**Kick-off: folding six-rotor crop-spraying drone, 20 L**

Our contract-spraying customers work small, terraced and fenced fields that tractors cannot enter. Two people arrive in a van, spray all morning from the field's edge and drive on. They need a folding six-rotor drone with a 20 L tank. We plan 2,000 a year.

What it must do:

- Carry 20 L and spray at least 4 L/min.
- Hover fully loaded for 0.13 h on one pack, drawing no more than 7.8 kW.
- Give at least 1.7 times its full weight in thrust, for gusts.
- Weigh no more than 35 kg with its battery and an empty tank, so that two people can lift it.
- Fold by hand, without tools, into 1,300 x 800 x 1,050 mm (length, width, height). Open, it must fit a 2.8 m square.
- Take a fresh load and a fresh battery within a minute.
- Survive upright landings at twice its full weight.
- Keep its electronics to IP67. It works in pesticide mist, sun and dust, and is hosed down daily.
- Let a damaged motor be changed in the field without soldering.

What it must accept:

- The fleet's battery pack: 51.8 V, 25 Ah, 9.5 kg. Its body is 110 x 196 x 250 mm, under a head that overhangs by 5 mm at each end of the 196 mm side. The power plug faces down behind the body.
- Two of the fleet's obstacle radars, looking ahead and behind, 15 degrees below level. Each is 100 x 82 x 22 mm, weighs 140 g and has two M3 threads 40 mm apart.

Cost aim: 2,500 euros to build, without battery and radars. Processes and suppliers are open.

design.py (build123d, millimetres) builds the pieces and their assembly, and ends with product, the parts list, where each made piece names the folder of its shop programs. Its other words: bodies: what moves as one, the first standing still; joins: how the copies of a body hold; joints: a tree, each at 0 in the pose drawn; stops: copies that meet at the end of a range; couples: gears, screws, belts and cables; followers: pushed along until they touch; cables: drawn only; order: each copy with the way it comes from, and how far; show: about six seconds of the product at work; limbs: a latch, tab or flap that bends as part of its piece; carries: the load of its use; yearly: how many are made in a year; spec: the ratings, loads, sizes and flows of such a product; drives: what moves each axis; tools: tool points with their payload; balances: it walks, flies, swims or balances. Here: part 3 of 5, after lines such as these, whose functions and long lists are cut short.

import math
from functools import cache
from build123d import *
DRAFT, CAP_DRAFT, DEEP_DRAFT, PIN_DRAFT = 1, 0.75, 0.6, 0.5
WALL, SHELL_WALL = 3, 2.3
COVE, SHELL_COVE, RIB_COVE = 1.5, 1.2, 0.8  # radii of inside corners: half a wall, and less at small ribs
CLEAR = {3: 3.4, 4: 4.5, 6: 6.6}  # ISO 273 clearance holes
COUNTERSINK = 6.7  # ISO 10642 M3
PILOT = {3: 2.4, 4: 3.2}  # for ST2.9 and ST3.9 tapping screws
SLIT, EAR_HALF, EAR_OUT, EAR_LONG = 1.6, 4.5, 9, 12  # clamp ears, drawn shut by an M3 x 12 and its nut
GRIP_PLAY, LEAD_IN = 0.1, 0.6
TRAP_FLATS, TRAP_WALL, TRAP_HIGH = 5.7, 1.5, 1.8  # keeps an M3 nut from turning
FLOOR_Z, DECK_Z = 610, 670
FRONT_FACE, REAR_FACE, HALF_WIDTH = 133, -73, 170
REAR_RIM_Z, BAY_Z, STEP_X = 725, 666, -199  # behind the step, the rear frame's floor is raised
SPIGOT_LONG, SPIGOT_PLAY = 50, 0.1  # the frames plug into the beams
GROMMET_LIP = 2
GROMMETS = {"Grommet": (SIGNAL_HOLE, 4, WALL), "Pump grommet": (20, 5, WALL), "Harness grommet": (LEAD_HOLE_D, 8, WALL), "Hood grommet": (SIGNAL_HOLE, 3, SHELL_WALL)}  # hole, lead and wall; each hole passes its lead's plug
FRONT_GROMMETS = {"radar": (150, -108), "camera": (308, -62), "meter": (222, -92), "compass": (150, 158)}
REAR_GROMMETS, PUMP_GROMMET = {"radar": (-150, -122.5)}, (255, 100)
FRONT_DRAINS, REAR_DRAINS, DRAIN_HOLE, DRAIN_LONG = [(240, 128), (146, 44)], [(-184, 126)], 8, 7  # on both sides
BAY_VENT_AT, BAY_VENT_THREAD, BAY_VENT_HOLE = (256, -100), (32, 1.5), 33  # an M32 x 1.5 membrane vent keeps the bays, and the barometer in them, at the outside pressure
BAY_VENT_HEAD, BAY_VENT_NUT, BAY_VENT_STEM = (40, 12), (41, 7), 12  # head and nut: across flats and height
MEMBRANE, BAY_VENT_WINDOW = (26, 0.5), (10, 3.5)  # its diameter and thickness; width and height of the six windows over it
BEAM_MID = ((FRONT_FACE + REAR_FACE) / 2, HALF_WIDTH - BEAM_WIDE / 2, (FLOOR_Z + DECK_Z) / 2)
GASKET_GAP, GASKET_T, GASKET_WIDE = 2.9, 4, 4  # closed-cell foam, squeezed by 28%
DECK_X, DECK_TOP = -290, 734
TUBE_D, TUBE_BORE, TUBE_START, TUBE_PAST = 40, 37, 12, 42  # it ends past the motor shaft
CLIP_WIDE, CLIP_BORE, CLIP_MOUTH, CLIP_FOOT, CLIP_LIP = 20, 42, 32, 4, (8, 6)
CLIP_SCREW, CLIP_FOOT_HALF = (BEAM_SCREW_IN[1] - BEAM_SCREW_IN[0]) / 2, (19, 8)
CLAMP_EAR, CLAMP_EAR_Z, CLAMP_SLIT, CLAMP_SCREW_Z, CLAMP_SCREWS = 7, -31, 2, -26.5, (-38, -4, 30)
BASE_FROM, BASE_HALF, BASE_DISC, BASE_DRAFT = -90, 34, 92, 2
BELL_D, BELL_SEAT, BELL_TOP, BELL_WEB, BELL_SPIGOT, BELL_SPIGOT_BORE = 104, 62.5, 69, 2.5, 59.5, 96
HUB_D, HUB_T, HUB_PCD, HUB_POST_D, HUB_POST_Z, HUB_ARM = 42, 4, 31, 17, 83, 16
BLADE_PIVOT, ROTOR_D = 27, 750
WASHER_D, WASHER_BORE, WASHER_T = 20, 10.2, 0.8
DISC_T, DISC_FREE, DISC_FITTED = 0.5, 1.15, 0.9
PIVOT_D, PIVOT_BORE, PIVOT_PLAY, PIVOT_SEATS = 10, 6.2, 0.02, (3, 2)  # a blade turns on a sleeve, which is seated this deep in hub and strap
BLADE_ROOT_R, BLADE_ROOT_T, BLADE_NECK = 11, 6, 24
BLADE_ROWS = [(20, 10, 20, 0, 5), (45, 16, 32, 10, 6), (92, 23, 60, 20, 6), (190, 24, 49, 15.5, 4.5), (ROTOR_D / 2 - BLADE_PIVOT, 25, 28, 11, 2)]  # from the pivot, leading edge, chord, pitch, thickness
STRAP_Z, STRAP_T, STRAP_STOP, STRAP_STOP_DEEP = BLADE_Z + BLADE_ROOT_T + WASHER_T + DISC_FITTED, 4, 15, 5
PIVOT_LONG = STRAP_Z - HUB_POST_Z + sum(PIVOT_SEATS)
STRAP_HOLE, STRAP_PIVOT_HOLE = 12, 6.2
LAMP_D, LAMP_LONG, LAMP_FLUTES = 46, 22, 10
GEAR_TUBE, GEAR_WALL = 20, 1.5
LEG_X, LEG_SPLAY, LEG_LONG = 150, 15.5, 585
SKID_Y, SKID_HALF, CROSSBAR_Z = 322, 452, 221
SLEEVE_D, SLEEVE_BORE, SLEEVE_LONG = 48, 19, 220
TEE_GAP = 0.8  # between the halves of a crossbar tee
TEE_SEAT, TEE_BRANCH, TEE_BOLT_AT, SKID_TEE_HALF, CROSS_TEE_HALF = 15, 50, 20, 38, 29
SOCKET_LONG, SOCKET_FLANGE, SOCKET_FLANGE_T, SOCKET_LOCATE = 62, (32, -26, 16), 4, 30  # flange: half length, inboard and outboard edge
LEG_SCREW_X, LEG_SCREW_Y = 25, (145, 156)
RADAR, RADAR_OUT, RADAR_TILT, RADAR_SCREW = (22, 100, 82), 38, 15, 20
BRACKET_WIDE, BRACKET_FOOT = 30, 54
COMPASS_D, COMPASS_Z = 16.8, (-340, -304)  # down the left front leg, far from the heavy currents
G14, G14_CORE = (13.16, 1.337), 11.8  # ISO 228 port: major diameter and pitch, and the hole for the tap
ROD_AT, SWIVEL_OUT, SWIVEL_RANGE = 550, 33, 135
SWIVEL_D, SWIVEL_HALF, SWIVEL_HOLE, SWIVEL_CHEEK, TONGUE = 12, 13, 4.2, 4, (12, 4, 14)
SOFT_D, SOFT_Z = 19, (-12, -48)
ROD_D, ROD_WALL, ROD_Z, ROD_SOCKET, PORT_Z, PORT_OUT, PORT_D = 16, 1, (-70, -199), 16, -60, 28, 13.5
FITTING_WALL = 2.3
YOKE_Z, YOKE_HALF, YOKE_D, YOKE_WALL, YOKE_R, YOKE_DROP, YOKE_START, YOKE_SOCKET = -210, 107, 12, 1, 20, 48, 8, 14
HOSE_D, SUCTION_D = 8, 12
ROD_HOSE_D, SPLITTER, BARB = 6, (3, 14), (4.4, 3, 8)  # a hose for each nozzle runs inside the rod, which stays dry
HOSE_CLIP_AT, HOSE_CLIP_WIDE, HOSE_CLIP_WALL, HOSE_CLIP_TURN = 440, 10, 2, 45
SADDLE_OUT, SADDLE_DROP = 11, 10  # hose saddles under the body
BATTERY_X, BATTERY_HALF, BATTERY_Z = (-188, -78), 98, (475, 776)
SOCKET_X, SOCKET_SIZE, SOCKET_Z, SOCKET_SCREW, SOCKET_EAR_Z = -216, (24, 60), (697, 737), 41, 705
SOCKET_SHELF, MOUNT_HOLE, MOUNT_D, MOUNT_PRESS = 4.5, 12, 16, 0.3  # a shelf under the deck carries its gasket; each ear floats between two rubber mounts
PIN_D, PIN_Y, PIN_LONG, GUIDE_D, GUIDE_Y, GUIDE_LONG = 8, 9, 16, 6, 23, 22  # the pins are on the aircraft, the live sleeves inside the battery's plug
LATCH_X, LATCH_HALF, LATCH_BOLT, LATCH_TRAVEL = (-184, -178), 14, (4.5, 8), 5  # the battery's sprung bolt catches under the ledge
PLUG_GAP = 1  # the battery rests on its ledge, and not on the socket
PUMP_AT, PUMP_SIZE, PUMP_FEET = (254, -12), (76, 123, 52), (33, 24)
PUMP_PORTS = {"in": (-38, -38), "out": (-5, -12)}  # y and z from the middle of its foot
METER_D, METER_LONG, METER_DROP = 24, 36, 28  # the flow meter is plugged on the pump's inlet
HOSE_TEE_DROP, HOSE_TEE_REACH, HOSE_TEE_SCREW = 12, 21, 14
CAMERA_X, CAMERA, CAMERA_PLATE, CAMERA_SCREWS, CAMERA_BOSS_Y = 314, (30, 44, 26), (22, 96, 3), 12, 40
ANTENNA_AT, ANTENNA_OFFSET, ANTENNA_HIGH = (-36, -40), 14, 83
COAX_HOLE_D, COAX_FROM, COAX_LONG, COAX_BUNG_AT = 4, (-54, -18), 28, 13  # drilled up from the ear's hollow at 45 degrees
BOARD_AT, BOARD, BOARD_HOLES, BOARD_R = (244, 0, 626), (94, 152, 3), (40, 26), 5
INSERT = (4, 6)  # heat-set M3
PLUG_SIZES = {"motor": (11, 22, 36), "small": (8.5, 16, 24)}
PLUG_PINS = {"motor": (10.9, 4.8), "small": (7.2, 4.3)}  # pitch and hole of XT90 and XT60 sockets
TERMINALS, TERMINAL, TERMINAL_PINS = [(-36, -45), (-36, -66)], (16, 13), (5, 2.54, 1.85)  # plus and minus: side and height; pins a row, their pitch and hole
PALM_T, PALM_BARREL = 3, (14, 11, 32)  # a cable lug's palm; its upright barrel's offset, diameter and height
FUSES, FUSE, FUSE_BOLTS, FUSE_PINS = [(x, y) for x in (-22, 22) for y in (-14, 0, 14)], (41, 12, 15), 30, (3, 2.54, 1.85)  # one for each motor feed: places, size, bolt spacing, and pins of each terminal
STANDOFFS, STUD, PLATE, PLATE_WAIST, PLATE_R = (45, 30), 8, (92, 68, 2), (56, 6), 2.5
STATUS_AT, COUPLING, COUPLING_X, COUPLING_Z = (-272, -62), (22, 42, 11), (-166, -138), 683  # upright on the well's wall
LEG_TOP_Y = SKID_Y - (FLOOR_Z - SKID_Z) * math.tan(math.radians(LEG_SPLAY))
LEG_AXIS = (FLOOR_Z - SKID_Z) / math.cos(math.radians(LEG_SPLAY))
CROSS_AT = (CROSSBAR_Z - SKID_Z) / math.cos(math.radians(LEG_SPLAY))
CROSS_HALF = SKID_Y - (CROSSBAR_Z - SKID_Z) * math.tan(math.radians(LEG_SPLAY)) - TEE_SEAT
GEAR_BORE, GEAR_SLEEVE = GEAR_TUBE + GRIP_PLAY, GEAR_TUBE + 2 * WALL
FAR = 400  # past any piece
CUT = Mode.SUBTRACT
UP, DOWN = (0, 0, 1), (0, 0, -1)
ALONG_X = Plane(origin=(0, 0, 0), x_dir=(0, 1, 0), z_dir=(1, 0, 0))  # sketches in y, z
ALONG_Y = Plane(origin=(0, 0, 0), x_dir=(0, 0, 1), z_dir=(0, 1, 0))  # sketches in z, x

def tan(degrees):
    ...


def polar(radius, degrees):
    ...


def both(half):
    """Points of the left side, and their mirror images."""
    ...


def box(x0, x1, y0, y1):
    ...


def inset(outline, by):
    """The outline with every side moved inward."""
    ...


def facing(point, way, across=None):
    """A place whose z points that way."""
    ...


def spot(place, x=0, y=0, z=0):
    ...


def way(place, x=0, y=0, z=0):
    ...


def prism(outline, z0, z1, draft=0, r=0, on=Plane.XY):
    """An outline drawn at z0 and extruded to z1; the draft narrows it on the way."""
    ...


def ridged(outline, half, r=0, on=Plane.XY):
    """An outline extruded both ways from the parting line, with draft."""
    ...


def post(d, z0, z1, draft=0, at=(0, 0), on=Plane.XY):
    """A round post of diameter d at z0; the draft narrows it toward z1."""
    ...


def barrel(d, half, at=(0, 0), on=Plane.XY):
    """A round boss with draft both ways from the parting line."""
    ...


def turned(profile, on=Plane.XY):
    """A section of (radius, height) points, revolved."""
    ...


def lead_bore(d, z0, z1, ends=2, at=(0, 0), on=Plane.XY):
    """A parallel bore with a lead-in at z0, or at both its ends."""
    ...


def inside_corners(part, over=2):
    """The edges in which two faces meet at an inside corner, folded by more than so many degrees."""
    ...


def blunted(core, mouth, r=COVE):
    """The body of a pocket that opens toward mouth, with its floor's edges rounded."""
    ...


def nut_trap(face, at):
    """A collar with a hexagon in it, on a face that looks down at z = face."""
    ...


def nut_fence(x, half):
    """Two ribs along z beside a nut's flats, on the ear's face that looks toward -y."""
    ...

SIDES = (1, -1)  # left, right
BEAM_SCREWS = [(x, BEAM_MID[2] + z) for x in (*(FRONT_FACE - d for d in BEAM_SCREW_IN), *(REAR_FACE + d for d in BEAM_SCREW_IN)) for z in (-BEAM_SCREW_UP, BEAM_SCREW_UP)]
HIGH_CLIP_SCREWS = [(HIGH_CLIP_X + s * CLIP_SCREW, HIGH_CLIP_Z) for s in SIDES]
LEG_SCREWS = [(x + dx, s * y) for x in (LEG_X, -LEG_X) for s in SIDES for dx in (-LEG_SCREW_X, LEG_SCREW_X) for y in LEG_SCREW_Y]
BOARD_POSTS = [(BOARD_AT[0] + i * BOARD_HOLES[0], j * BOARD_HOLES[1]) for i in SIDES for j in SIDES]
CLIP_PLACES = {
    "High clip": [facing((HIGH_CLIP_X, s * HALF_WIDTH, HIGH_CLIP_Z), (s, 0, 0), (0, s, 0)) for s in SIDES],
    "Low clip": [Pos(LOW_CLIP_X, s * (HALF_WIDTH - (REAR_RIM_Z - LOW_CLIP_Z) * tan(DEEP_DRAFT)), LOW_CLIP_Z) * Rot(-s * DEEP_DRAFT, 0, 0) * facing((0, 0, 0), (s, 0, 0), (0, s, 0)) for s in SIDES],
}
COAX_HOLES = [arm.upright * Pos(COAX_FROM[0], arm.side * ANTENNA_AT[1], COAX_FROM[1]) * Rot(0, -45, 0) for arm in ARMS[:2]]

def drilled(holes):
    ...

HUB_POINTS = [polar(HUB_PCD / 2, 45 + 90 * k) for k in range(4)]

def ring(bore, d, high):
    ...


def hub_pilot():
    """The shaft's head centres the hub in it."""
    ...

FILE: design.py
def hub(tapped=True):
    top = BELL_TOP + HUB_T
    posts = [(0, s * BLADE_PIVOT) for s in SIDES]
    with BuildPart() as part:
        add(post(HUB_D, BELL_TOP, top, BASE_DRAFT))
        add(prism(box(-HUB_ARM / 2 + 1, HUB_ARM / 2 - 1, -BLADE_PIVOT, BLADE_PIVOT), BELL_TOP, top + 2, BASE_DRAFT))
        add([post(HUB_POST_D + 1, BELL_TOP, HUB_POST_Z, BASE_DRAFT, p) for p in posts])
        add(hub_pilot(), mode=CUT)
        add([post(CLEAR[4] + 0.2, top, BELL_TOP, BASE_DRAFT, p) for p in HUB_POINTS], mode=CUT)
        add([post(6, BELL_TOP, HUB_POST_Z, at=p) if tapped else post(4.6, BELL_TOP, HUB_POST_Z, 2.5, p) for p in posts], mode=CUT)  # M6
        floor = HUB_POST_Z - PIVOT_SEATS[0]
        add([lead_bore(PIVOT_D, HUB_POST_Z, floor, 1, p) if tapped else post(PIVOT_D - 1, HUB_POST_Z, floor + 0.5, 3, p) for p in posts], mode=CUT)
    return part.part


def make_hub():
    return hub()


def make_hub_strap():
    """z = 0 is the face on the disc springs; the block between the blades is their stop."""
    with BuildPart() as strap:
        with BuildSketch():
            SlotCenterToCenter(2 * BLADE_PIVOT, 2 * BLADE_ROOT_R)
        extrude(amount=STRAP_T)
        with BuildSketch():
            Rectangle(2 * STRAP_STOP, 2 * BLADE_ROOT_R)
        extrude(amount=-STRAP_STOP_DEEP)
        with Locations((0, 0, STRAP_T)):
            Hole(STRAP_HOLE / 2)
            with GridLocations(2 * BLADE_PIVOT, 0, 2, 1):
                Hole(STRAP_PIVOT_HOLE / 2)
        add([lead_bore(PIVOT_D, 0, PIVOT_SEATS[1], 1, (s * BLADE_PIVOT, 0)) for s in SIDES], mode=CUT)
    return strap.part


def blade(hand):
    """The origin is its pivot, on its underside; hand 1 turns counterclockwise."""
    with BuildPart() as part:
        for x, lead, chord, pitch, thick in BLADE_ROWS:
            edge = Plane(origin=(x, hand * lead, BLADE_ROOT_T / 2 + lead * tan(pitch)), x_dir=(0, -hand, -tan(pitch)), z_dir=(-hand, 0, 0))
            with BuildSketch(edge):
                with BuildLine():
                    Spline((0, 0), (0.3 * chord, thick / 2), (chord, 0.2), tangents=((0, 1), (1, -0.1)), tangent_scalars=(0.5, 1))
                    Line((chord, 0.2), (chord, -0.2))
                    Spline((0, 0), (0.3 * chord, -thick / 3), (chord, -0.2), tangents=((0, -1), (1, 0)), tangent_scalars=(0.5, 1))
                make_face()
        loft(ruled=True)
        with BuildSketch():
            Circle(BLADE_ROOT_R)
            Rectangle(BLADE_NECK, 2 * BLADE_ROOT_R, align=(Align.MIN, Align.CENTER))
            Circle(PIVOT_D / 2 + 0.03, mode=CUT)
        extrude(amount=BLADE_ROOT_T)
    return part.part


def make_ccw_blade():
    return blade(1)


def make_cw_blade():
    return blade(-1)


def make_blade_washer():
    return ring(WASHER_BORE, WASHER_D, WASHER_T)


def make_pivot_sleeve():
    with BuildPart() as sleeve:
        add(ring(PIVOT_BORE, PIVOT_D - PIVOT_PLAY, PIVOT_LONG))
        chamfer(sleeve.edges().filter_by(GeomType.CIRCLE).group_by(SortBy.RADIUS)[-1], 0.3)
    return sleeve.part


def make_disc_spring():
    """At its free height, rim down."""
    bore, rim = WASHER_BORE / 2, WASHER_D / 2
    with BuildPart() as spring:
        add(turned([(rim, 0), (rim, DISC_T), (bore, DISC_FREE), (bore, DISC_FREE - DISC_T)]))
    return spring.part


def make_arm_lamp():
    r, end = LAMP_D / 2, TUBE_PAST + LAMP_LONG
    with BuildPart() as lamp:
        add(turned([(0, TUBE_PAST - 8), (TUBE_BORE / 2 - 0.5, TUBE_PAST - 8), (TUBE_BORE / 2 + 0.02, TUBE_PAST - 7), (TUBE_BORE / 2 + 0.02, TUBE_PAST), (r, TUBE_PAST), (r - 1, end - 8), (r - 6, end - 2), (9, end - 2), (8, end), (0, end)], ALONG_X))
        add([post(5, TUBE_PAST + 3, end, at=polar(r + 0.5, 360 * k / LAMP_FLUTES), on=ALONG_X) for k in range(LAMP_FLUTES)], mode=CUT)
        add(turned([(12, end - 3), (14, end - 3), (14, end), (12, end)], ALONG_X), mode=CUT)
        add(prism(box(-5, 5, CLAMP_EAR_Z + 1, -r + 3), TUBE_PAST, TUBE_PAST + 9, r=2, on=ALONG_X))
    return lamp.part


# Landing gear

EAR_SCREWS = [Pos(s * (GEAR_SLEEVE / 2 + EAR_OUT / 2), TEE_BRANCH - EAR_LONG / 2 - 1, 0) for s in SIDES]


def tee_seat():
    """The hollow of a tee's branch, which lies along y."""
    return lead_bore(GEAR_BORE, TEE_BRANCH, TEE_SEAT, 1, on=ALONG_Y).fuse(post(GEAR_TUBE - 2 * GEAR_WALL, TEE_SEAT, 0, DRAFT, on=ALONG_Y))


def tee_slit():
    return prism(box(-SLIT / 2 - 0.1, SLIT / 2 + 0.1, 0, GEAR_SLEEVE), TEE_BRANCH, TEE_BRANCH - 2 * EAR_LONG, PIN_DRAFT, on=ALONG_Y)


def tee(half, lean, ears):
    """x along the tube that passes through; the branch leans from y."""
    turn, r = Rot(0, 0, lean), GEAR_SLEEVE / 2
    with BuildPart() as part:
        add(post(GEAR_SLEEVE, -half, half, on=ALONG_X))
        add(turn * post(GEAR_SLEEVE - 0.2, 0, TEE_BRANCH, on=ALONG_Y))
        add([turn * ear * ridged(box(-EAR_OUT / 2 - 2 * (s > 0), EAR_OUT / 2 + 2 * (s < 0), -EAR_LONG / 2, EAR_LONG / 2), EAR_HALF, 1.5) for ear, s in zip(ears, SIDES)])
        add(barrel(TRAP_FLATS + 2 * TRAP_WALL + 0.4, r + 0.4, (TEE_BOLT_AT, 0)))
        add([nut_trap(-r - 0.4, Pos(TEE_BOLT_AT, 0, 0)), *(nut_trap(-EAR_HALF, turn * ear) for ear in ears)])
        add([lead_bore(GEAR_BORE, -half, half, on=ALONG_X), turn * tee_seat()], mode=CUT)
        add([post(CLEAR[3], -r - 1, r + 1, at=p[:2]) for p in ((TEE_BOLT_AT, 0), *(spot(turn * ear) for ear in ears))], mode=CUT)
    return part.part


def make_skid_tee():
    with BuildPart() as part:
        add(tee(SKID_TEE_HALF, 0, EAR_SCREWS[:1]))
        add(tee_slit(), mode=CUT)
    return part.part


def crossbar_tee_half(side):
    with BuildPart() as part:  # in two halves that close round leg and crossbar
        add(tee(CROSS_TEE_HALF, LEG_SPLAY, EAR_SCREWS))
        add(prism(box(-CROSS_TEE_HALF, CROSS_TEE_HALF, -FAR, FAR), side * TEE_GAP / 2, side * GEAR_TUBE, DRAFT), mode=Mode.INTERSECT)
        add(Rot(0, 0, LEG_SPLAY) * prism(box(-FAR, FAR, -FAR, TEE_BRANCH), 0, side * GEAR_TUBE, DRAFT), mode=Mode.INTERSECT)
    return part.part


def make_crossbar_tee_head_half():
    return crossbar_tee_half(1)


def make_crossbar_tee_nut_half():
    return crossbar_tee_half(-1)


SOCKET_SEAT = TEE_SEAT + LEG_LONG - LEG_AXIS
SOCKET_FACE = Plane(Rot(-LEG_SPLAY, 0, 0))
SOCKET_EAR_SCREW = (-GEAR_SLEEVE / 2 - EAR_OUT / 2, EAR_LONG / 2 - SOCKET_LONG)


def socket_holes():
    """Holes across the leg socket's pull: mouth, direction, diameter and depth."""
    flange = [(tuple(SOCKET_FACE.from_local_coords((s * LEG_SCREW_X, y - LEG_TOP_Y, 0))), tuple(-SOCKET_FACE.z_dir), CLEAR[4], SOCKET_FLANGE_T + 2) for s in SIDES for y in LEG_SCREW_Y]
    return flange + [((EAR_HALF, *SOCKET_EAR_SCREW), (-1, 0, 0), CLEAR[3], 2 * EAR_HALF + 2), ((GEAR_SLEEVE / 2 + 0.5, 0, -SOCKET_LOCATE), (-1, 0, 0), CLEAR[3], 6)]


def moulded_leg_socket():
    """z up the leg, y outboard; the flange lies askew, flat on the frame."""
    half, inboard, outboard = SOCKET_FLANGE
    r, grow = GEAR_SLEEVE / 2, SOCKET_LONG * tan(PIN_DRAFT)
    with BuildPart() as socket:
        add(prism(box(-half, half, inboard, outboard), 10, -12, DRAFT, 4))
        split(bisect_by=SOCKET_FACE.offset(-SOCKET_FLANGE_T))
        add(post(GEAR_SLEEVE + 2 * grow, 10, -SOCKET_LONG, PIN_DRAFT))
        add(prism(box(-EAR_HALF - grow, EAR_HALF + grow, -r - EAR_OUT - grow, 2 - r), 10, -SOCKET_LONG, PIN_DRAFT))
        fillet(inside_corners(socket.part), COVE)
        for s in SIDES:  # the nut lies between two ribs
            y = SOCKET_EAR_SCREW[0] + s * (TRAP_FLATS + TRAP_WALL) / 2
            add(prism(inset(box(-EAR_HALF - TRAP_HIGH, 1 - EAR_HALF, y - TRAP_WALL / 2, y + TRAP_WALL / 2), -grow), 10, -SOCKET_LONG, PIN_DRAFT))
        split(bisect_by=SOCKET_FACE, keep=Keep.BOTTOM)
        add(post(GEAR_BORE + grow, -SOCKET_LONG, -SOCKET_LONG / 2, PIN_DRAFT), mode=CUT)
        add(post(GEAR_BORE, -SOCKET_LONG / 2, SOCKET_SEAT), mode=CUT)
        add(post(GEAR_TUBE - 2 * GEAR_WALL + 1, 10, SOCKET_SEAT, DRAFT), mode=CUT)
        add(prism(box(-SLIT / 2 - grow, SLIT / 2 + grow, -r - EAR_OUT - 3, 0), -SOCKET_LONG, SOCKET_SEAT, PIN_DRAFT), mode=CUT)
        add(prism(box(-SLIT / 2 - 0.6, SLIT / 2 + 0.6, -r - EAR_OUT + 2, 0), 10, SOCKET_SEAT, DRAFT), mode=CUT)
    return socket.part


def make_leg_socket():
    with BuildPart() as socket:
        add(moulded_leg_socket())
        add(drilled(socket_holes()), mode=CUT)
    return socket.part


def gear_tube(z0, z1, holes=()):
    with BuildPart() as tube:
        with BuildSketch(Plane.XY.offset(z0)):
            Circle(GEAR_TUBE / 2)
            Circle(GEAR_TUBE / 2 - GEAR_WALL, mode=CUT)
        extrude(amount=z1 - z0)
        for hole in drilled(holes):
            add(hole, mode=CUT)
    return tube.part


LEG_SPAN = (SOCKET_SEAT - LEG_LONG, SOCKET_SEAT)
LEG_HOLES = [((GEAR_TUBE / 2, 0, -SOCKET_LOCATE), (-1, 0, 0), PILOT[3], 5), ((GEAR_TUBE / 2, 0, CROSS_AT - LEG_AXIS - TEE_BOLT_AT), (-1, 0, 0), CLEAR[3], GEAR_TUBE + 2)]
CROSSBAR_HOLES = [((0, GEAR_TUBE / 2, 0), (0, -1, 0), PILOT[3], 5)]  # sets the radar's tilt
SKID_HOLES = [((GEAR_TUBE / 2, 0, s * (LEG_X - TEE_BOLT_AT)), (-1, 0, 0), CLEAR[3], GEAR_TUBE + 2) for s in SIDES]


def make_leg():
    return gear_tube(*LEG_SPAN, LEG_HOLES)


def make_skid():
    return gear_tube(-SKID_HALF, SKID_HALF, SKID_HOLES)

def make_crossbar():
    return gear_tube(-CROSS_HALF, CROSS_HALF, CROSSBAR_HOLES)


def make_foot_sleeve():
    return ring(SLEEVE_BORE, SLEEVE_D, SLEEVE_LONG)


def make_tube_plug():
    bore = GEAR_TUBE / 2 - GEAR_WALL + 0.02
    with BuildPart() as plug:
        add(turned([(0, 0), (bore - 2.4, 0), (bore - 2.4, -11), (bore - 0.6, -11), (bore, -10), (bore, 0), (GEAR_TUBE / 2, 0), (GEAR_TUBE / 2, 2), (GEAR_TUBE / 2 - 1, 3), (0, 3)]))
    return plug.part


def moulded_radar_bracket():
    """z along the crossbar, x toward the radar."""
    r, half = GEAR_SLEEVE / 2, BRACKET_WIDE / 2
    with BuildPart() as bracket:
        add(barrel(GEAR_SLEEVE, half))
        add([ridged([(6, s * 8.5), (RADAR_OUT - 1, s * 8.5), (RADAR_OUT - 1, s * 11), (6, s * 11)], half) for s in SIDES])
        add(ridged(box(RADAR_OUT - WALL, RADAR_OUT, -BRACKET_FOOT / 2, BRACKET_FOOT / 2), half))
        add(ridged(box(-r - EAR_OUT, 2 - r, -EAR_HALF, EAR_HALF), half))
        split(bisect_by=Plane.XY)
        fillet(inside_corners(bracket.part), SHELL_COVE)
        mirror(about=Plane.XY)
        add(nut_fence(-r - EAR_OUT / 2, half))
        add(lead_bore(GEAR_BORE, -half, half), mode=CUT)
        add([prism(box(-FAR, 0, -SLIT / 2 - 0.1, SLIT / 2 + 0.1), s * half, 0, PIN_DRAFT) for s in SIDES], mode=CUT)
    return bracket.part


def make_radar_bracket():
    with BuildPart() as bracket:
        add(moulded_radar_bracket())
        add(drilled(BRACKET_HOLES), mode=CUT)
    return bracket.part


BRACKET_HOLES = [((-GEAR_SLEEVE / 2 - EAR_OUT / 2, EAR_HALF, 0), (0, -1, 0), CLEAR[3], 2 * EAR_HALF + 2), ((0, GEAR_SLEEVE / 2, 0), (0, -1, 0), CLEAR[3], WALL + 2), *(((RADAR_OUT, s * RADAR_SCREW, 0), (-1, 0, 0), CLEAR[3], WALL + 2) for s in SIDES)]


def make_compass():
    with BuildPart() as compass:
        add(post(COMPASS_D, *COMPASS_Z))
        chamfer(compass.edges().filter_by(GeomType.CIRCLE), 1)
    return compass.part


def make_radar():
    deep, wide, high = RADAR
    with BuildPart() as radar:
        add(prism(box(-high / 2, high / 2, -wide / 2, wide / 2), RADAR_OUT, RADAR_OUT + deep, r=6, on=ALONG_X))
        chamfer(radar.faces().sort_by(Axis.X)[-1].edges(), 3)
        add([post(3, RADAR_OUT, RADAR_OUT + 7, at=(s * RADAR_SCREW, 0), on=ALONG_X) for s in SIDES], mode=CUT)
    return radar.part


# Spray rods

SWIVEL_ROOM = SWIVEL_D / 2 + 0.5
SWIVEL_ROOF = (SWIVEL_ROOM * math.cos(math.radians(180 - SWIVEL_RANGE)) - TONGUE[1] / 2) / math.sin(math.radians(180 - SWIVEL_RANGE))
ROD_EAR_Y = -TUBE_D / 2 - WALL - EAR_OUT / 2


def swivel_pocket():
    """The swivel's room in the clamp; its floor and roof end where they stop the swivel."""
    section = [(-SWIVEL_ROOM - 3, -SWIVEL_ROOM), (-TONGUE[1] / 2, -SWIVEL_ROOM), (-TONGUE[1] / 2, -20), (20, -20), (20, 20), (SWIVEL_ROOF, 20), (SWIVEL_ROOF, SWIVEL_ROOM), (-SWIVEL_ROOM - 3, SWIVEL_ROOM)]
    return blunted(prism([(y + SWIVEL_OUT, z) for y, z in section], -SWIVEL_HALF, SWIVEL_HALF, on=ALONG_X), (0, 1, 0))


def make_rod_clamp():
    """x along the arm, y toward the swivel."""
    half, r = SWIVEL_HALF + SWIVEL_CHEEK, TUBE_D / 2 + WALL
    with BuildPart() as clamp:
        add(post(2 * r, -half, half, on=ALONG_X))
        housing = box(r - 4, SWIVEL_OUT + SWIVEL_ROOM + 1, -SWIVEL_ROOM - WALL + 0.5, SWIVEL_ROOM + WALL - 0.5)
        add(prism(housing, -half, half, r=2, on=ALONG_X))
        add(ridged(box(-EAR_LONG / 2, EAR_LONG / 2, -r - EAR_OUT, 2 - r), EAR_HALF, 1.5))
        fillet(inside_corners(clamp.part), COVE)
        add(nut_trap(-EAR_HALF, Pos(0, ROD_EAR_Y, 0)))
        add(swivel_pocket(), mode=CUT)
        add(lead_bore(TUBE_D + GRIP_PLAY, -half, half, on=ALONG_X), mode=CUT)
        add([prism(box(-FAR, 0, -SLIT / 2 - 0.1, SLIT / 2 + 0.1), s * half, 0, PIN_DRAFT, on=ALONG_X) for s in SIDES], mode=CUT)
        add(post(SWIVEL_HOLE, -half, half, at=(SWIVEL_OUT, 0), on=ALONG_X), mode=CUT)
        add(post(CLEAR[3], -r, r, at=(0, ROD_EAR_Y)), mode=CUT)
    return clamp.part


ROOT_SCREW_Z = (SOFT_Z[0] - TONGUE[2] / 2 - 1, SOFT_Z[1] + TONGUE[2] / 2 + 1)


def tongue(z0, z1):
    """A flat blade that sticks in the silicone root."""
    return ridged(box(min(z0, z1), max(z0, z1), -TONGUE[0] / 2, TONGUE[0] / 2), TONGUE[1] / 2, on=ALONG_Y)


def make_rod_swivel():
    with BuildPart() as swivel:
        add(post(SWIVEL_D, -SWIVEL_HALF, SWIVEL_HALF, on=ALONG_X))
        add(ridged(box(SOFT_Z[0], 0, -SOFT_D / 2, SOFT_D / 2), TONGUE[1] / 2, on=ALONG_Y))
        add(tongue(SOFT_Z[0] + 1, SOFT_Z[0] - TONGUE[2]))
        add(post(SWIVEL_HOLE, -SWIVEL_HALF, SWIVEL_HALF, on=ALONG_X), mode=CUT)
        add(post(PILOT[3], -5, 5, at=(ROOT_SCREW_Z[0], 0), on=ALONG_Y), mode=CUT)
    return swivel.part


def make_rod_root():
    top, bottom = SOFT_Z
    with BuildPart() as root:
        add(post(SOFT_D, top, bottom))
        with Locations((0, 0, (top + bottom) / 2)):  # the waist bends when the rod is struck
            Torus(SOFT_D / 2 + 1, 3, mode=CUT)
        add([prism(box(-TONGUE[0] / 2, TONGUE[0] / 2, -TONGUE[1] / 2, TONGUE[1] / 2), z, z + s * TONGUE[2]) for z, s in ((top, -1), (bottom, 1))], mode=CUT)
        add([post(3, -SOFT_D, SOFT_D, at=(z, 0), on=ALONG_Y) for z in ROOT_SCREW_Z], mode=CUT)
    return root.part


HEAD_END = ROD_Z[0] - ROD_SOCKET


def head_bores():
    """The hoses' way through the rod head: the port, and the seat of the rod."""
    seat = lead_bore(ROD_D + GRIP_PLAY, HEAD_END, ROD_Z[0], 1).fuse(post(ROD_D - 2 * ROD_WALL + 0.4, ROD_Z[0], SOFT_Z[1] - FITTING_WALL, DRAFT))
    return post(PORT_D, -PORT_OUT, 0, PIN_DRAFT, (0, PORT_Z), ALONG_X), seat


def make_rod_head():
    with BuildPart() as head:
        add(post(ROD_D + 2 * FITTING_WALL, SOFT_Z[1], HEAD_END))
        add(post(PORT_D + 2 * FITTING_WALL, -PORT_OUT, 0, at=(0, PORT_Z), on=ALONG_X))
        add(tongue(SOFT_Z[1] - 1, SOFT_Z[1] + TONGUE[2]))
        add(head_bores(), mode=CUT)
        add(post(PILOT[3], -5, 5, at=(ROOT_SCREW_Z[1], 0), on=ALONG_Y), mode=CUT)
    return head.part


def make_rod_tube():
    return ring(ROD_D - 2 * ROD_WALL, ROD_D, ROD_Z[0] - ROD_Z[1])


ROD_TEE_HALF, ROD_TEE_TOP = YOKE_START + YOKE_SOCKET, ROD_Z[1] - YOKE_Z + ROD_SOCKET


def rod_tee_bores():
    """The seats of the two yoke arms, and of the rod."""
    arms = [lead_bore(YOKE_D + GRIP_PLAY, s * ROD_TEE_HALF, s * YOKE_START, 1, on=ALONG_X).fuse(post(YOKE_D - YOKE_WALL, s * YOKE_START, 0, DRAFT, on=ALONG_X)) for s in SIDES]
    return *arms, lead_bore(ROD_D + GRIP_PLAY, ROD_TEE_TOP, ROD_Z[1] - YOKE_Z, 1).fuse(post(ROD_D - 2 * ROD_WALL, ROD_Z[1] - YOKE_Z, 0, DRAFT))


def make_rod_tee():
    seat, r = ROD_Z[1] - YOKE_Z, ROD_D / 2 + FITTING_WALL
    with BuildPart() as part:
        add(post(YOKE_D + 2 * FITTING_WALL, -ROD_TEE_HALF, ROD_TEE_HALF, on=ALONG_X))
        add(turned([(0, -6), (4, -6), (r - ROD_WALL, -1), (r - ROD_WALL, seat - 3), (r, seat - 1.2), (r, ROD_TEE_TOP), (0, ROD_TEE_TOP)]))
        add(rod_tee_bores(), mode=CUT)
    return part.part


def make_yoke_arm():
    with BuildPart() as arm:
        with BuildLine() as path:
            FilletPolyline((YOKE_START, 0, 0), (YOKE_HALF, 0, 0), (YOKE_HALF, 0, -YOKE_DROP), radius=YOKE_R)
        with BuildSketch(ALONG_X.offset(YOKE_START)):
            Circle(YOKE_D / 2)
            Circle(YOKE_D / 2 - YOKE_WALL, mode=CUT)
        sweep(path=path.line)
    return arm.part


def make_nozzle_body():
    """z = 0 is the end of the tube in its socket, round the hose's barb; the drip valve stands out along x."""
    with BuildPart() as body:
        add(turned([(3, 14), (8.5, 14), (8.5, -1), (7, -3), (7, -22), (3, -22)]))
        add(turned([(0, 5), (6, 5), (6, 12), (9, 12), (9, 21), (8, 22), (0, 22)], Plane(Pos(0, 0, -5) * ALONG_X.location)))
        add(lead_bore(YOKE_D - 0.08, 14, 0, 1), mode=CUT)
        add([post(7, 0, -1), post(BARB[0], 0, BARB[2])])
        add(post(BARB[1], -1, BARB[2]), mode=CUT)
    return body.part


def make_nozzle_cap():
    with BuildPart() as cap:
        add(turned([(7, -15.5), (11.5, -15.5), (11.5, -29), (7, -32), (6, -37), (0.6, -37), (0.6, -33), (3, -30), (3, -22), (7, -22)]))
        add([prism(box(s * 10, s * 19, -2, 2), -18, -28, r=1.5) for s in SIDES])  # wings of the bayonet
    return cap.part


def make_hose_splitter():
    """z = 0 seats on the rod head's port; its two barbs stand inside, along -z."""
    (seat, out), (d, bore, long) = SPLITTER, BARB
    barbs = [(s * ROD_HOSE_D / 2, 0) for s in SIDES]
    with BuildPart() as fitting:
        add(turned([(0, -seat), (PORT_D / 2 - 0.3, -seat), (PORT_D / 2 + 0.02, 0.5 - seat), (PORT_D / 2 + 0.04, 0), (8, 0), (8, 2), (6.9, 2), (6.9, out - 2), (6, out), (0, out)]))
        add([post(d, -seat, -seat - long, at=p) for p in barbs])
        add([post(HOSE_D, 2, out), post(ROD_HOSE_D + bore + 0.4, -1, 2), *(post(bore, 0, -seat - long, at=p) for p in barbs)], mode=CUT)
    return fitting.part


HOSE_EYE = TUBE_D / 2 + HOSE_CLIP_WALL + HOSE_D / 2 + 0.6


HOSE_CLIP_EAR = -TUBE_D / 2 - HOSE_CLIP_WALL - EAR_OUT / 2
HOSE_CLIP_HOLES = [((HOSE_CLIP_EAR, EAR_HALF, 0), (0, -1, 0), CLEAR[3], 2 * EAR_HALF + 2)]


def moulded_hose_clip():
    half = HOSE_CLIP_WIDE / 2
    with BuildPart() as part:
        add(barrel(TUBE_D + 2 * HOSE_CLIP_WALL, half))
        add(barrel(HOSE_D + 0.4 + 2 * HOSE_CLIP_WALL, half, (HOSE_EYE, 0)))
        add(ridged(box(HOSE_CLIP_EAR - EAR_OUT / 2, 1 - TUBE_D / 2, -EAR_HALF, EAR_HALF), half))
        add(nut_fence(HOSE_CLIP_EAR, half))
        add([lead_bore(TUBE_D + GRIP_PLAY, -half, half), post(HOSE_D + 0.4, -half, half, at=(HOSE_EYE, 0))], mode=CUT)
        add([prism(box(-FAR, 0, -SLIT / 2 - 0.1, SLIT / 2 + 0.1), s * half, 0, PIN_DRAFT) for s in SIDES], mode=CUT)
    return part.part


def make_hose_clip():
    with BuildPart() as part:
        add(moulded_hose_clip())
        add(drilled(HOSE_CLIP_HOLES), mode=CUT)
    return part.part


def make_hose_saddle():
    """z = 0 lies on the body; the hose runs along y."""
    half, eye = HOSE_CLIP_WIDE / 2, (-SADDLE_DROP, SADDLE_OUT)
    with BuildPart() as part:
        add(prism(box(-WALL, 0, -5, SADDLE_OUT + 3), -half, half, on=ALONG_Y))
        add(barrel(HOSE_D + 0.4 + 2 * HOSE_CLIP_WALL, half, eye, ALONG_Y))
        add(ridged(box(-SADDLE_DROP + 4, -1, SADDLE_OUT - 1.2, SADDLE_OUT + 1.2), half, on=ALONG_Y))
        add([post(HOSE_D + 0.4, -half, half, at=eye, on=ALONG_Y), post(CLEAR[4], 0, -WALL)], mode=CUT)
    return part.part


def hose_tee(branch):
    """z = 0 lies on the body; the run is along y, the branch along x."""
    with BuildPart() as part:
        add(post(15, -HOSE_TEE_REACH, HOSE_TEE_REACH, at=(-HOSE_TEE_DROP, 0), on=ALONG_Y))
        add(post(branch + 5, 0, HOSE_TEE_REACH, at=(0, -HOSE_TEE_DROP), on=ALONG_X))
        add(prism(box(-HOSE_TEE_SCREW - 5, 4, -5, 5), 0, -WALL, r=2))
        add(prism(box(-4, 4, -5, 5), 0, -HOSE_TEE_DROP))
        add([post(HOSE_D, -HOSE_TEE_REACH, HOSE_TEE_REACH, at=(-HOSE_TEE_DROP, 0), on=ALONG_Y), post(CLEAR[4], 0, -WALL, at=(-HOSE_TEE_SCREW, 0))], mode=CUT)
        add(turned([(0, 0), (3.5, 0), (3.5, 7), (branch / 2, 7), (branch / 2, HOSE_TEE_REACH), (0, HOSE_TEE_REACH)], Plane(Pos(0, 0, -HOSE_TEE_DROP) * ALONG_X.location)), mode=CUT)
    return part.part


COUPLING_OUT = (30, 17)


def make_tank_coupling():
    """z = 0 seats on the outlet cap; the hose leaves along x."""
    reach, high = COUPLING_OUT
    with BuildPart() as part:
        with BuildSketch():
            RegularPolygon(8, 6, major_radius=False)
        extrude(amount=5.5)
        add([post(G14[0], 0, -7), post(19, 5.5, high + 9), post(18, 0, reach, at=(0, high), on=ALONG_X)])
        add([post(8.4, -7, high + 4), post(8.4, 0, reach, at=(0, high), on=ALONG_X), post(SUCTION_D, 8, reach, at=(0, high), on=ALONG_X)], mode=CUT)
    return part.part


# Bought units of the body

PUMP_AXIS_Z, PUMP_ROTOR = -29, (36, 14, PUMP_SIZE[1] / 2 - 3)


def make_pump_case():
    """z = 0 lies on the frame; the head is at -y and the motor at +y."""
    wide, long, high = PUMP_SIZE
    with BuildPart() as pump:
        add(prism(box(-wide / 2, wide / 2, -PUMP_FEET[1] - 7, PUMP_FEET[1] + 7), 0, -WALL, r=4))
        add(prism(box(-high, -WALL, -25, 25), -long / 2, 4, r=7, on=ALONG_Y))
        add(post(46, 4, long / 2, at=(PUMP_AXIS_Z, 0), on=ALONG_Y))
        add(prism(box(-10, 10, 4, PUMP_FEET[1]), -WALL, -10))
        for y, z in PUMP_PORTS.values():
            add(post(17, -24, -wide / 2 - 8, at=(y, z), on=ALONG_X))
            add(post(SUCTION_D, -26, -wide / 2 - 8, at=(y, z), on=ALONG_X), mode=CUT)
        d, start, end = PUMP_ROTOR
        add([post(d + 0.4, start - 0.1, end, at=(PUMP_AXIS_Z, 0), on=ALONG_Y), post(8.05, -20.1, start, at=(PUMP_AXIS_Z, 0), on=ALONG_Y)], mode=CUT)
        add([post(CLEAR[4], 0, -WALL, at=(i * PUMP_FEET[0], j * PUMP_FEET[1])) for i in SIDES for j in SIDES], mode=CUT)
    return pump.part


def make_pump_rotor():
    d, start, end = PUMP_ROTOR
    with BuildPart() as rotor:
        add([post(d, start, end - 1, at=(PUMP_AXIS_Z, 0), on=ALONG_Y), post(8, -20, start, at=(PUMP_AXIS_Z, 0), on=ALONG_Y)])
    return rotor.part


METER_INLET = METER_D / 2 - METER_LONG


def make_flow_meter():
    """The origin is the mouth of the pump's inlet, which takes its stem; the hose comes from below."""
    with BuildPart() as meter:
        add([post(SUCTION_D + 0.04, 0, 14, on=ALONG_X), post(METER_D, 0, -METER_LONG, on=ALONG_X), post(SUCTION_D + 5, 0, -METER_DROP, at=(METER_INLET, 0))])
        add([post(8.4, METER_INLET - 5, 14, on=ALONG_X), post(8, 0, -METER_DROP, at=(METER_INLET, 0)), post(SUCTION_D, -METER_D / 2, -METER_DROP, at=(METER_INLET, 0))], mode=CUT)
    return meter.part


def latch_room(travel=0):
    """The latch inside the battery, or the way that it has there."""
    (rear, front), bolt_z = LATCH_X, REAR_RIM_Z - WALL - 0.3
    out, high = LATCH_BOLT
    tip, play = BATTERY_X[0] - out, 0.1 if travel else 0
    side = [(bolt_z - high - play, front + travel), (BATTERY_Z[1], front + travel), (BATTERY_Z[1], rear), (bolt_z + play, rear), (bolt_z + play, tip), (bolt_z - 1, tip), (bolt_z - high - play, BATTERY_X[0] - 20 * play)]
    return prism(side, -LATCH_HALF - play, LATCH_HALF + play, on=ALONG_Y)


def make_battery_latch():
    """Its ramp lets the ledge push it in; the thumb slides it forward to free the battery."""
    with BuildPart() as latch:
        add(latch_room())
        add(prism(box(LATCH_X[0] - 2, LATCH_X[1] + LATCH_TRAVEL + 1, -LATCH_HALF - 2, LATCH_HALF + 2), BATTERY_Z[1], BATTERY_Z[1] + 3, 20, 2))
    return latch.part


def make_battery():
    (rear, front), (bottom, top) = BATTERY_X, BATTERY_Z
    with BuildPart() as pack:
        add(prism(box(rear, front, -BATTERY_HALF, BATTERY_HALF), bottom, REAR_RIM_Z, r=6))
        chamfer(pack.faces().sort_by(Axis.Z)[0].edges(), 3)
        add([prism(box(x - 13, x + 13, s * (BATTERY_HALF - 9), s * FAR), bottom, FLOOR_Z + 30, r=4) for x in ((rear + front) / 2,) for s in SIDES], mode=CUT)  # cooling channels
        add([prism(box(front - 9, 0, y - 22, y + 22), bottom, FLOOR_Z + 30, r=4) for y in (-50, 0, 50)], mode=CUT)
        add(prism(box(rear - 2, front, -BATTERY_HALF - 5, BATTERY_HALF + 5), REAR_RIM_Z, top, r=6))
        chamfer(pack.faces().sort_by(Axis.Z)[-1].edges(), 4)
        add(prism(box(rear + 22, front - 22, -72, 72), top - 18, top, r=8), mode=CUT)  # room for the hand
        add(prism(box((rear + front) / 2 - 12, (rear + front) / 2 + 12, -78, 78), top - 5, top + 5, r=4))
        add(latch_room(LATCH_TRAVEL), mode=CUT)
        # its plug, with a skirt that sheds water past the socket
        face, (long, wide) = SOCKET_Z[1] + PLUG_GAP, SOCKET_SIZE
        add(prism(box(SOCKET_X - long / 2 - 4, rear, -wide / 2 - 4, wide / 2 + 4), DECK_TOP + PLUG_GAP, face + GUIDE_LONG + 2, r=4))
        add(prism(inset(box(SOCKET_X - long / 2, SOCKET_X + long / 2, -wide / 2, wide / 2), -1.5), DECK_TOP, face, r=4), mode=CUT)
        add([lead_bore(d, face, face + deep, 1, (SOCKET_X, s * y)) for d, y, deep in ((PIN_D, PIN_Y, PIN_LONG + 4), (GUIDE_D + 0.1, GUIDE_Y, GUIDE_LONG)) for s in SIDES], mode=CUT)
    return pack.part


SHELF_TOP = DECK_TOP - SHELL_WALL - GASKET_GAP


def make_battery_socket():
    """Its two guide posts enter first, and bring it in line with the battery's plug."""
    (long, wide), top = SOCKET_SIZE, SOCKET_Z[1]
    plan, ear = box(SOCKET_X - long / 2, SOCKET_X + long / 2, -wide / 2, wide / 2), MOUNT_D / 2 + 1
    with BuildPart() as socket:
        add(prism(plan, *SOCKET_Z, r=3))
        add(prism(inset(plan, -SOCKET_SHELF), SHELF_TOP - 2.5, SHELF_TOP, r=3 + SOCKET_SHELF))
        add(prism(box(SOCKET_X - ear, SOCKET_X + ear, -SOCKET_SCREW - ear, SOCKET_SCREW + ear), SOCKET_EAR_Z, SOCKET_EAR_Z + WALL, r=6))
        for d, y, high, point in ((PIN_D, PIN_Y, PIN_LONG + PLUG_GAP, 1), (GUIDE_D, GUIDE_Y, GUIDE_LONG, 2.5)):
            with Locations(*((SOCKET_X, s * y, top) for s in SIDES)):
                add(turned([(0, 0), (d / 2, 0), (d / 2, high - 1.7 * point), (d / 2 - point, high), (0, high)]))
        add([post(MOUNT_HOLE, SOCKET_EAR_Z, SOCKET_EAR_Z + WALL, at=(SOCKET_X, s * SOCKET_SCREW)) for s in SIDES], mode=CUT)
    return socket.part


def make_socket_mount():
    """One of an ear's two rubber bushes. Each is bonded on a flanged steel sleeve, which the screw is tightened on, drawn in one with it."""
    bore, neck, r = CLEAR[4] / 2, (MOUNT_HOLE + MOUNT_PRESS) / 2, MOUNT_D / 2
    with BuildPart() as mount:
        add(turned([(bore, -WALL / 2), (neck - LEAD_IN, -WALL / 2), (neck, LEAD_IN - WALL / 2), (neck, 0), (r, 0), (r - 1, GROMMET_LIP), (bore, GROMMET_LIP)]))
    return mount.part


def make_camera_bracket():
    long, wide, t = CAMERA_PLATE
    with BuildPart() as bracket:
        add(prism(box(-long / 2, long / 2, -wide / 2, wide / 2), 0, -t, DRAFT, 5))
        with Locations((0, -CAMERA_BOSS_Y), (0, CAMERA_BOSS_Y)):
            Hole(CLEAR[4] / 2)
        with Locations((0, -CAMERA_SCREWS), (0, CAMERA_SCREWS)):
            CounterSinkHole(CLEAR[3] / 2, COUNTERSINK / 2, counter_sink_angle=90)
    return bracket.part


def make_camera():
    long, wide, high = CAMERA
    with BuildPart() as camera:
        add(prism(box(-wide / 2, wide / 2, -high, 0), -long / 2, long / 2 - 3, r=6, on=ALONG_X))
        add([post(d, long / 2 - 3, long / 2 + out, at=(y, -high / 2), on=ALONG_X) for y, d, out in ((0, 16, 3), (-15, 9, 0), (15, 9, 0))])  # lens and two lamps
        add([post(3, 0, -7, at=(0, s * CAMERA_SCREWS)) for s in SIDES], mode=CUT)
    return camera.part


def make_antenna():
    """z = 0 is its foot; the stud, with the lead inside it, stands beside the mast."""
    top = ANTENNA_HIGH
    with BuildPart() as antenna:
        add(prism(box(-7, ANTENNA_OFFSET + 7, -7, 7), 0, 4, r=6))
        add(turned([(0, 4), (6.5, 4), (6.5, top - 42), (11, top - 40), (11, top - 35), (9, top - 33), (8.5, top - 2), (7, top), (0, top)]).moved(Pos(ANTENNA_OFFSET, 0, 0)))
        add(post(6, 0, -9))
    return antenna.part


def brick(long, wide, high, r=3):
    with BuildPart() as unit:
        with BuildSketch():
            RectangleRounded(long, wide, r)
        extrude(amount=high)
        chamfer(unit.faces().sort_by(Axis.Z)[-1].edges(), 1)
    return unit.part


def make_flight_controller():
    return brick(70, 44, 16)


def make_power_module():
    return brick(34, 50, 14)


def make_radio_receiver():
    return brick(32, 46, 13)


def make_satellite_receiver():
    return brick(34, 44, 11, 8)


def make_status_lamp():
    return brick(28, 28, 9, 13)


def make_lead_coupling():
    return brick(*COUPLING, 2)


def make_motor_plug():
    return brick(*PLUG_SIZES["motor"], 2)


def make_small_plug():
    return brick(*PLUG_SIZES["small"], 2)


def make_motor_fuse():
    """A bolted fuse, drawn in one with its two board terminals and their screws."""
    (long, wide, high), bolt = FUSE, FUSE_BOLTS / 2
    with BuildPart() as fuse:
        add([prism(box(s * bolt - 5, s * bolt + 5, -4.5, 4.5), 0, 8) for s in SIDES])
        add(prism(box(-long / 2, long / 2, 1 - wide / 2, wide / 2 - 1), 8, 9.5, r=2))
        add(prism(box(-9, 9, -wide / 2, wide / 2), 4, high, r=1))
        add([post(9, 9.5, 13, at=(s * bolt, 0)) for s in SIDES])
    return fuse.part


def make_power_terminal():
    side, high = TERMINAL
    with BuildPart() as terminal:
        add(brick(side, side, high, 2))
        add(post(8, high, 1.5), mode=CUT)  # M8
    return terminal.part


def make_cable_lug():
    (out, d, high), half = PALM_BARREL, TERMINAL[0] / 2
    with BuildPart() as lug_body:
        add(prism(box(-out - d / 2, half, -half, half), 0, PALM_T, r=half - 1))
        add(post(d, PALM_T, high, at=(-out, 0)))
        Hole(4.2)
    return lug_body.part


def make_distribution_board():
    with BuildPart() as board:
        with BuildSketch():
            RectangleRounded(*BOARD[:2], BOARD_R)
            with GridLocations(2 * BOARD_HOLES[0], 2 * BOARD_HOLES[1], 2, 2):
                Circle(1.6, mode=CUT)
            for kind, points in (("motor", MOTOR_PLUGS.values()), ("small", SMALL_PLUGS.values())):
                pitch, hole = PLUG_PINS[kind]
                with Locations(*points), GridLocations(0, pitch, 1, 2):
                    Circle(hole / 2, mode=CUT)
            fuse_feet = [(x + s * FUSE_BOLTS / 2, y) for x, y in FUSES for s in SIDES]
            for points, (count, pitch, hole) in ((TERMINALS, TERMINAL_PINS), (fuse_feet, FUSE_PINS)):
                with Locations(*points), GridLocations(pitch, pitch, count, count):
                    Circle(hole / 2, mode=CUT)
        extrude(amount=BOARD[2])
    return board.part


def plate_outline():
    with BuildSketch() as outline:
        Rectangle(*PLATE[:2])
        with Locations((0, -PLATE[1] / 2), (0, PLATE[1] / 2)):  # the leads pass here
            Rectangle(PLATE_WAIST[0], 2 * PLATE_WAIST[1], mode=CUT)
        fillet(outline.vertices(), PLATE_R)
    return outline.sketch


def make_controller_plate():
    outline = plate_outline()
    with BuildPart() as plate:
        extrude(outline, amount=PLATE[2])
        with GridLocations(2 * BOARD_HOLES[0], 2 * BOARD_HOLES[1], 2, 2):
            Hole(CLEAR[3] / 2)
    return plate.part


# Standard parts


def screw(d, long, head_d, head_high, dome=True, tapping=False):
    """The origin is under the head; the shank points down."""
    r, rim = d / 2, head_d / 2
    tip = [(0.3, -long), (r, 0.8 * d - long)] if tapping else [(r - 0.1 * d, -long), (r, 0.1 * d - long)]
    head = [(rim, 0.3 * head_high), (0.8 * rim, 0.75 * head_high), (0.5 * rim, head_high)] if dome else [(rim, head_high - 0.3), (rim - 0.3, head_high)]
    with BuildPart() as part:
        add(turned([(0, -long), *tip, (r, 0), (rim, 0), *head, (0, head_high)]))
        with BuildSketch(Plane.XY.offset(head_high)):
            if tapping:
                Rectangle(0.8 * d, 0.2 * d)
                Rectangle(0.2 * d, 0.8 * d)
            else:
                RegularPolygon(d * (0.31 if dome else 0.39), 6, major_radius=False)
        extrude(amount=-0.55 * head_high, mode=CUT)
    return part.part


def button_screw(d, long):
    return screw(d, long, *{3: (5.7, 1.65), 4: (7.6, 2.2), 6: (10.5, 3.3), 8: (14, 4.4)}[d])


def cap_screw(d, long):
    return screw(d, long, *{3: (5.5, 3), 4: (7, 4)}[d], dome=False)


def tapping_screw(d, long):
    return screw(d, long, *{2.9: (5.5, 2.4), 3.9: (7.4, 3.2)}[d], tapping=True)


def countersunk_screw(d, long):
    """The origin is the middle of its flat head."""
    rim = COUNTERSINK / 2
    with BuildPart() as part:
        add(turned([(0, -long), (0.4 * d, -long), (d / 2, 0.1 * d - long), (d / 2, d / 2 - rim), (rim - 0.2, -0.2), (rim - 0.2, 0), (0, 0)]))
        with BuildSketch():
            RegularPolygon(d / 3, 6, major_radius=False)
        extrude(amount=-1.1, mode=CUT)
    return part.part


def nut(d, flats, high, collar=0):
    with BuildPart() as part:
        with BuildSketch():
            RegularPolygon(flats / 2, 6, major_radius=False)
        extrude(amount=high)
        if collar:
            add(post(0.9 * flats, high, high + collar))
        add(post(d, 0, high + collar), mode=CUT)
    return part.part


def standoff(long):
    with BuildPart() as part:
        with BuildSketch():
            RegularPolygon(2.75, 6, major_radius=False)
        extrude(amount=long)
        add(post(3, 0, -STUD))
        add(post(3, long, long - 8), mode=CUT)
    return part.part


def make_insert():
    with BuildPart() as part:
        add(post(INSERT[0], 0, -INSERT[1]))
        add(post(3, 0, -INSERT[1]), mode=CUT)
    return part.part


def grommet(name):
    """z = 0 is the wall's face under its flange. It is slit on one side to go round its lead, drawn whole."""
    hole, lead, wall = GROMMETS[name]
    neck, bore = hole / 2, lead / 2
    with BuildPart() as part:
        add(turned([(bore, -GROMMET_LIP), (neck + 1, -GROMMET_LIP), (neck + 2, 0), (neck, 0), (neck, wall), (neck + 0.8, wall), (neck - 1, wall + GROMMET_LIP), (bore, wall + GROMMET_LIP)]))
    return part.part


def make_coax_bung():
    return ring(2, COAX_HOLE_D + 0.08, 6)


def make_drain_valve():
    """A duckbill: water runs out, and none gets in."""
    r = DRAIN_HOLE / 2
    with BuildPart() as valve:
        add(turned([(0, -1.5), (r + 2, -1.5), (r + 2, 0), (r, 0), (r, WALL), (r + 0.7, WALL), (r - 0.5, WALL + 1), (0, WALL + 1)]))
        add(prism([(-1.5, -r + 1), (-DRAIN_LONG, -0.5), (-DRAIN_LONG, 0.5), (-1.5, r - 1)], 1 - r, r - 1, on=ALONG_Y))
        add(post(r, -2, WALL + 1), mode=CUT)
    return valve.part


def make_bay_vent():
    """It passes air both ways, and no water. z = 0 is the face that seals; its O-ring and membrane are drawn in one with it."""
    (flats, high), (bore, skin), (wide, tall) = BAY_VENT_HEAD, MEMBRANE, BAY_VENT_WINDOW
    with BuildPart() as vent:
        with BuildSketch():
            RegularPolygon(flats / 2, 6, major_radius=False)
        extrude(amount=high)
        add(post(BAY_VENT_THREAD[0], 0, -BAY_VENT_STEM))
        add([post(bore, high / 2 - skin, -BAY_VENT_STEM), post(bore, high / 2, high / 2 + tall)], mode=CUT)
        with BuildSketch(Plane.XY.offset(high / 2)):
            with PolarLocations(0, 3):
                Rectangle(wide, flats)
        extrude(amount=tall, mode=CUT)
    return vent.part


# Assembly: where each copy sits, what it moves with, how it is joined, and the order of work

PLACES, BODIES, JOINS = {}, {"airframe": []}, []
JOINTS, STOPS, COUPLES, LIMBS, FOLLOWERS, DRIVES, CABLES = ([] for _ in range(7))
HERE, FLIP = Location(), Rot(180, 0, 0)
OUT, IN = (1, 0, 0), (-1, 0, 0)
SHOW_TURN = 4 * 360


def rough(numbers, digits=3):
    return [round(v, digits) + 0.0 for v in numbers]


class Bench:
    """A run of assembly steps. Pieces come from a direction in their own axes."""

    def __init__(self, body="airframe"):
        self.body, self.steps = body, []

    def fit(self, name, place=HERE, come=UP, travel=30, join=None, body=None, together=False):
        PLACES.setdefault(name, []).append(place)
        copy = f"{name}-{len(PLACES[name])}"
        BODIES.setdefault(body or self.body, []).append(copy)
        if join:
            JOINS.append([copy, *join])
        if together:
            self.steps[-1]["put"].append(copy)
        else:
            self.steps.append({"put": [copy], "from": rough(way(place, *come), 5), "travel": travel})
        return copy

    def fit_all(self, name, places, come=UP, travel=30, join=None):
        """Copies that come from the same side go in one step."""
        return [self.fit(name, p, come, travel, join, together=k > 0 and rough(way(p, *come), 5) == self.steps[-1]["from"]) for k, p in enumerate(places)]

    def screws(self, name, places, reach=2):
        return self.fit_all(name, places, travel=float(name.split("x")[-1]) + reach)

    def bolt(self, name, nut_name, place, half):
        """A screw and its nut, on the two faces of what lies between z = half and -half."""
        self.screws(name, [place * Pos(0, 0, half)])
        self.fit(nut_name, place * Pos(0, 0, -half) * FLIP, travel=20)

    def screw_on(self, place, lead):
        """The last step turns on a moulded thread."""
        self.steps[-1].update(lead=lead, at=rough(spot(place)))

    def take(self, name, group, come, travel):
        self.steps += [{"group": name, "steps": group.steps}, {"put": ["@" + name], "from": rough(come, 5), "travel": travel}]


def joint(name, kind, on, place, axis=UP, **more):
    JOINTS.append({"name": name, "type": kind, "on": on, "moves": name, "at": rough(spot(place)), "axis": rough(way(place, *axis), 6), **more})


line = Bench()

# Every screw in a metal thread without a lock nut takes medium threadlocker.

# Frames and beams; the beams' ends and screws are bedded in sealant
line.fit("Front frame")
line.fit_all("Insert", [Pos(*p, BOARD_AT[2]) for p in BOARD_POSTS], travel=8, join=("Front frame-1", "press"))  # knurled, and melted in
for beam_name, side in zip(("Left beam", "Right beam"), SIDES):
    beam_copy = line.fit(beam_name, Pos(BEAM_MID[0], side * BEAM_MID[1], BEAM_MID[2]), IN, SPIGOT_LONG + 5, ("Front frame-1", "press"))
    JOINS.append([beam_copy, "Rear frame-1", "press"])
    line.fit("Seat pad", Pos(BEAM_MID[0] - 7, side * (BEAM_MID[1] - 1), DECK_Z), join=(beam_copy, "glue"))
line.fit("Rear frame", come=IN, travel=SPIGOT_LONG + 5)
for frame_copy, holes, drains in (("Front frame-1", FRONT_GROMMETS, FRONT_DRAINS), ("Rear frame-1", REAR_GROMMETS, REAR_DRAINS)):
    line.fit_all("Grommet", [Pos(*p, FLOOR_Z) for p in holes.values()], DOWN, 10, (frame_copy, "snap"))
    line.fit_all("Drain valve", [Pos(*p, FLOOR_Z) for p in both(drains)], DOWN, 10, (frame_copy, "snap"))
line.fit("Pump grommet", Pos(*PUMP_GROMMET, FLOOR_Z), DOWN, 10, ("Front frame-1", "snap"))
line.fit("Bay vent", Pos(*BAY_VENT_AT, FLOOR_Z) * FLIP, travel=BAY_VENT_STEM + 2)
line.fit("Bay vent nut", Pos(*BAY_VENT_AT, FLOOR_Z + WALL), travel=20)
line.fit_all("Coax bung", [at * Pos(0, 0, COAX_BUNG_AT) for at in COAX_HOLES], travel=12, join=("Front frame-1", "press"))
for side, high, low in zip(SIDES, *CLIP_PLACES.values()):
    line.screws("Screw M4x35", [facing((x, side * HALF_WIDTH, z), (0, side, 0)) for x, z in BEAM_SCREWS if (x, z) not in HIGH_CLIP_SCREWS])
    line.fit("High clip", high, OUT)
    line.screws("Screw M4x40", [high * Pos(CLIP_FOOT, 0, s * CLIP_SCREW) * ALONG_X.location for s in SIDES])
    line.fit("Low clip", low, OUT)
    for s in SIDES:
        line.bolt("Screw M4x12", "Nut M4", low * Pos((CLIP_FOOT - WALL) / 2, 0, s * CLIP_SCREW) * ALONG_X.location, (CLIP_FOOT + WALL) / 2)

# Landing gear: each pair of legs is built round its crossbar, then screwed under the body
for end, trestle_name in zip(SIDES, ("front legs", "rear legs")):
    trestle = Bench()
    bar = facing((end * LEG_X, 0, CROSSBAR_Z), (0, 1, 0), (end, 0, -tan(RADAR_TILT)))
    crossbar = trestle.fit("Crossbar", bar)
    trestle.fit("Radar bracket", bar, travel=CROSS_HALF + 20, join=(crossbar, "clamp"))
    trestle.bolt("Screw M3x12", "Nut M3", bar * Pos(BRACKET_HOLES[0][0][0], 0, 0) * ALONG_Y.location, EAR_HALF)
    trestle.screws("Tapping screw 2.9x9.5", [bar * facing((0, GEAR_SLEEVE / 2, 0), (0, 1, 0))])
    trestle.fit("Obstacle radar", bar, OUT)
    trestle.screws("Screw M3x8", [bar * facing((RADAR_OUT - WALL, s * RADAR_SCREW, 0), IN) for s in SIDES])
    for side in SIDES:
        socket = Pos(end * LEG_X, side * LEG_TOP_Y, FLOOR_Z) * Rot(0, 0, 90 - 90 * side) * Rot(LEG_SPLAY, 0, 0)
        cross = socket * facing((0, 0, CROSS_AT - LEG_AXIS), IN, DOWN)
        foot = socket * facing((0, 0, -LEG_AXIS), (0, end * side, 0), (-end * side, 0, 0))
        trestle.fit("Crossbar tee nut half", cross, DOWN, join=(crossbar, "clamp"))
        leg = trestle.fit("Leg", socket, IN)
        if end == side == 1:
            trestle.fit("Compass", socket, travel=-COMPASS_Z[0], join=(leg, "glue"))
        trestle.fit("Crossbar tee head half", cross, join=(crossbar, "clamp"))
        for ear in EAR_SCREWS:
            trestle.bolt("Screw M3x12", "Nut M3", cross * Rot(0, 0, LEG_SPLAY) * ear, EAR_HALF)
        trestle.bolt("Screw M3x30", "Nut M3", cross * Pos(TEE_BOLT_AT, 0, 0), GEAR_SLEEVE / 2 + 0.4)
        trestle.fit("Leg socket", socket, travel=SOCKET_LONG, join=(leg, "clamp"))
        trestle.screws("Tapping screw 2.9x9.5", [socket * facing((GEAR_SLEEVE / 2 + 0.2, 0, -SOCKET_LOCATE), OUT)])
        trestle.bolt("Screw M3x12", "Nut M3", socket * facing((0, *SOCKET_EAR_SCREW), OUT, UP), EAR_HALF)
        trestle.fit("Skid tee", foot, (0, -1, 0), 40, (leg, "clamp"))
        trestle.bolt("Screw M3x12", "Nut M3", foot * EAR_SCREWS[0], EAR_HALF)  # drawn tight once the skid has turned both its tees into line
    line.take(trestle_name, trestle, DOWN, 40)
line.screws("Tapping screw 3.9x13", [Pos(*p, FLOOR_Z - SOCKET_FLANGE_T) * FLIP for p in LEG_SCREWS])
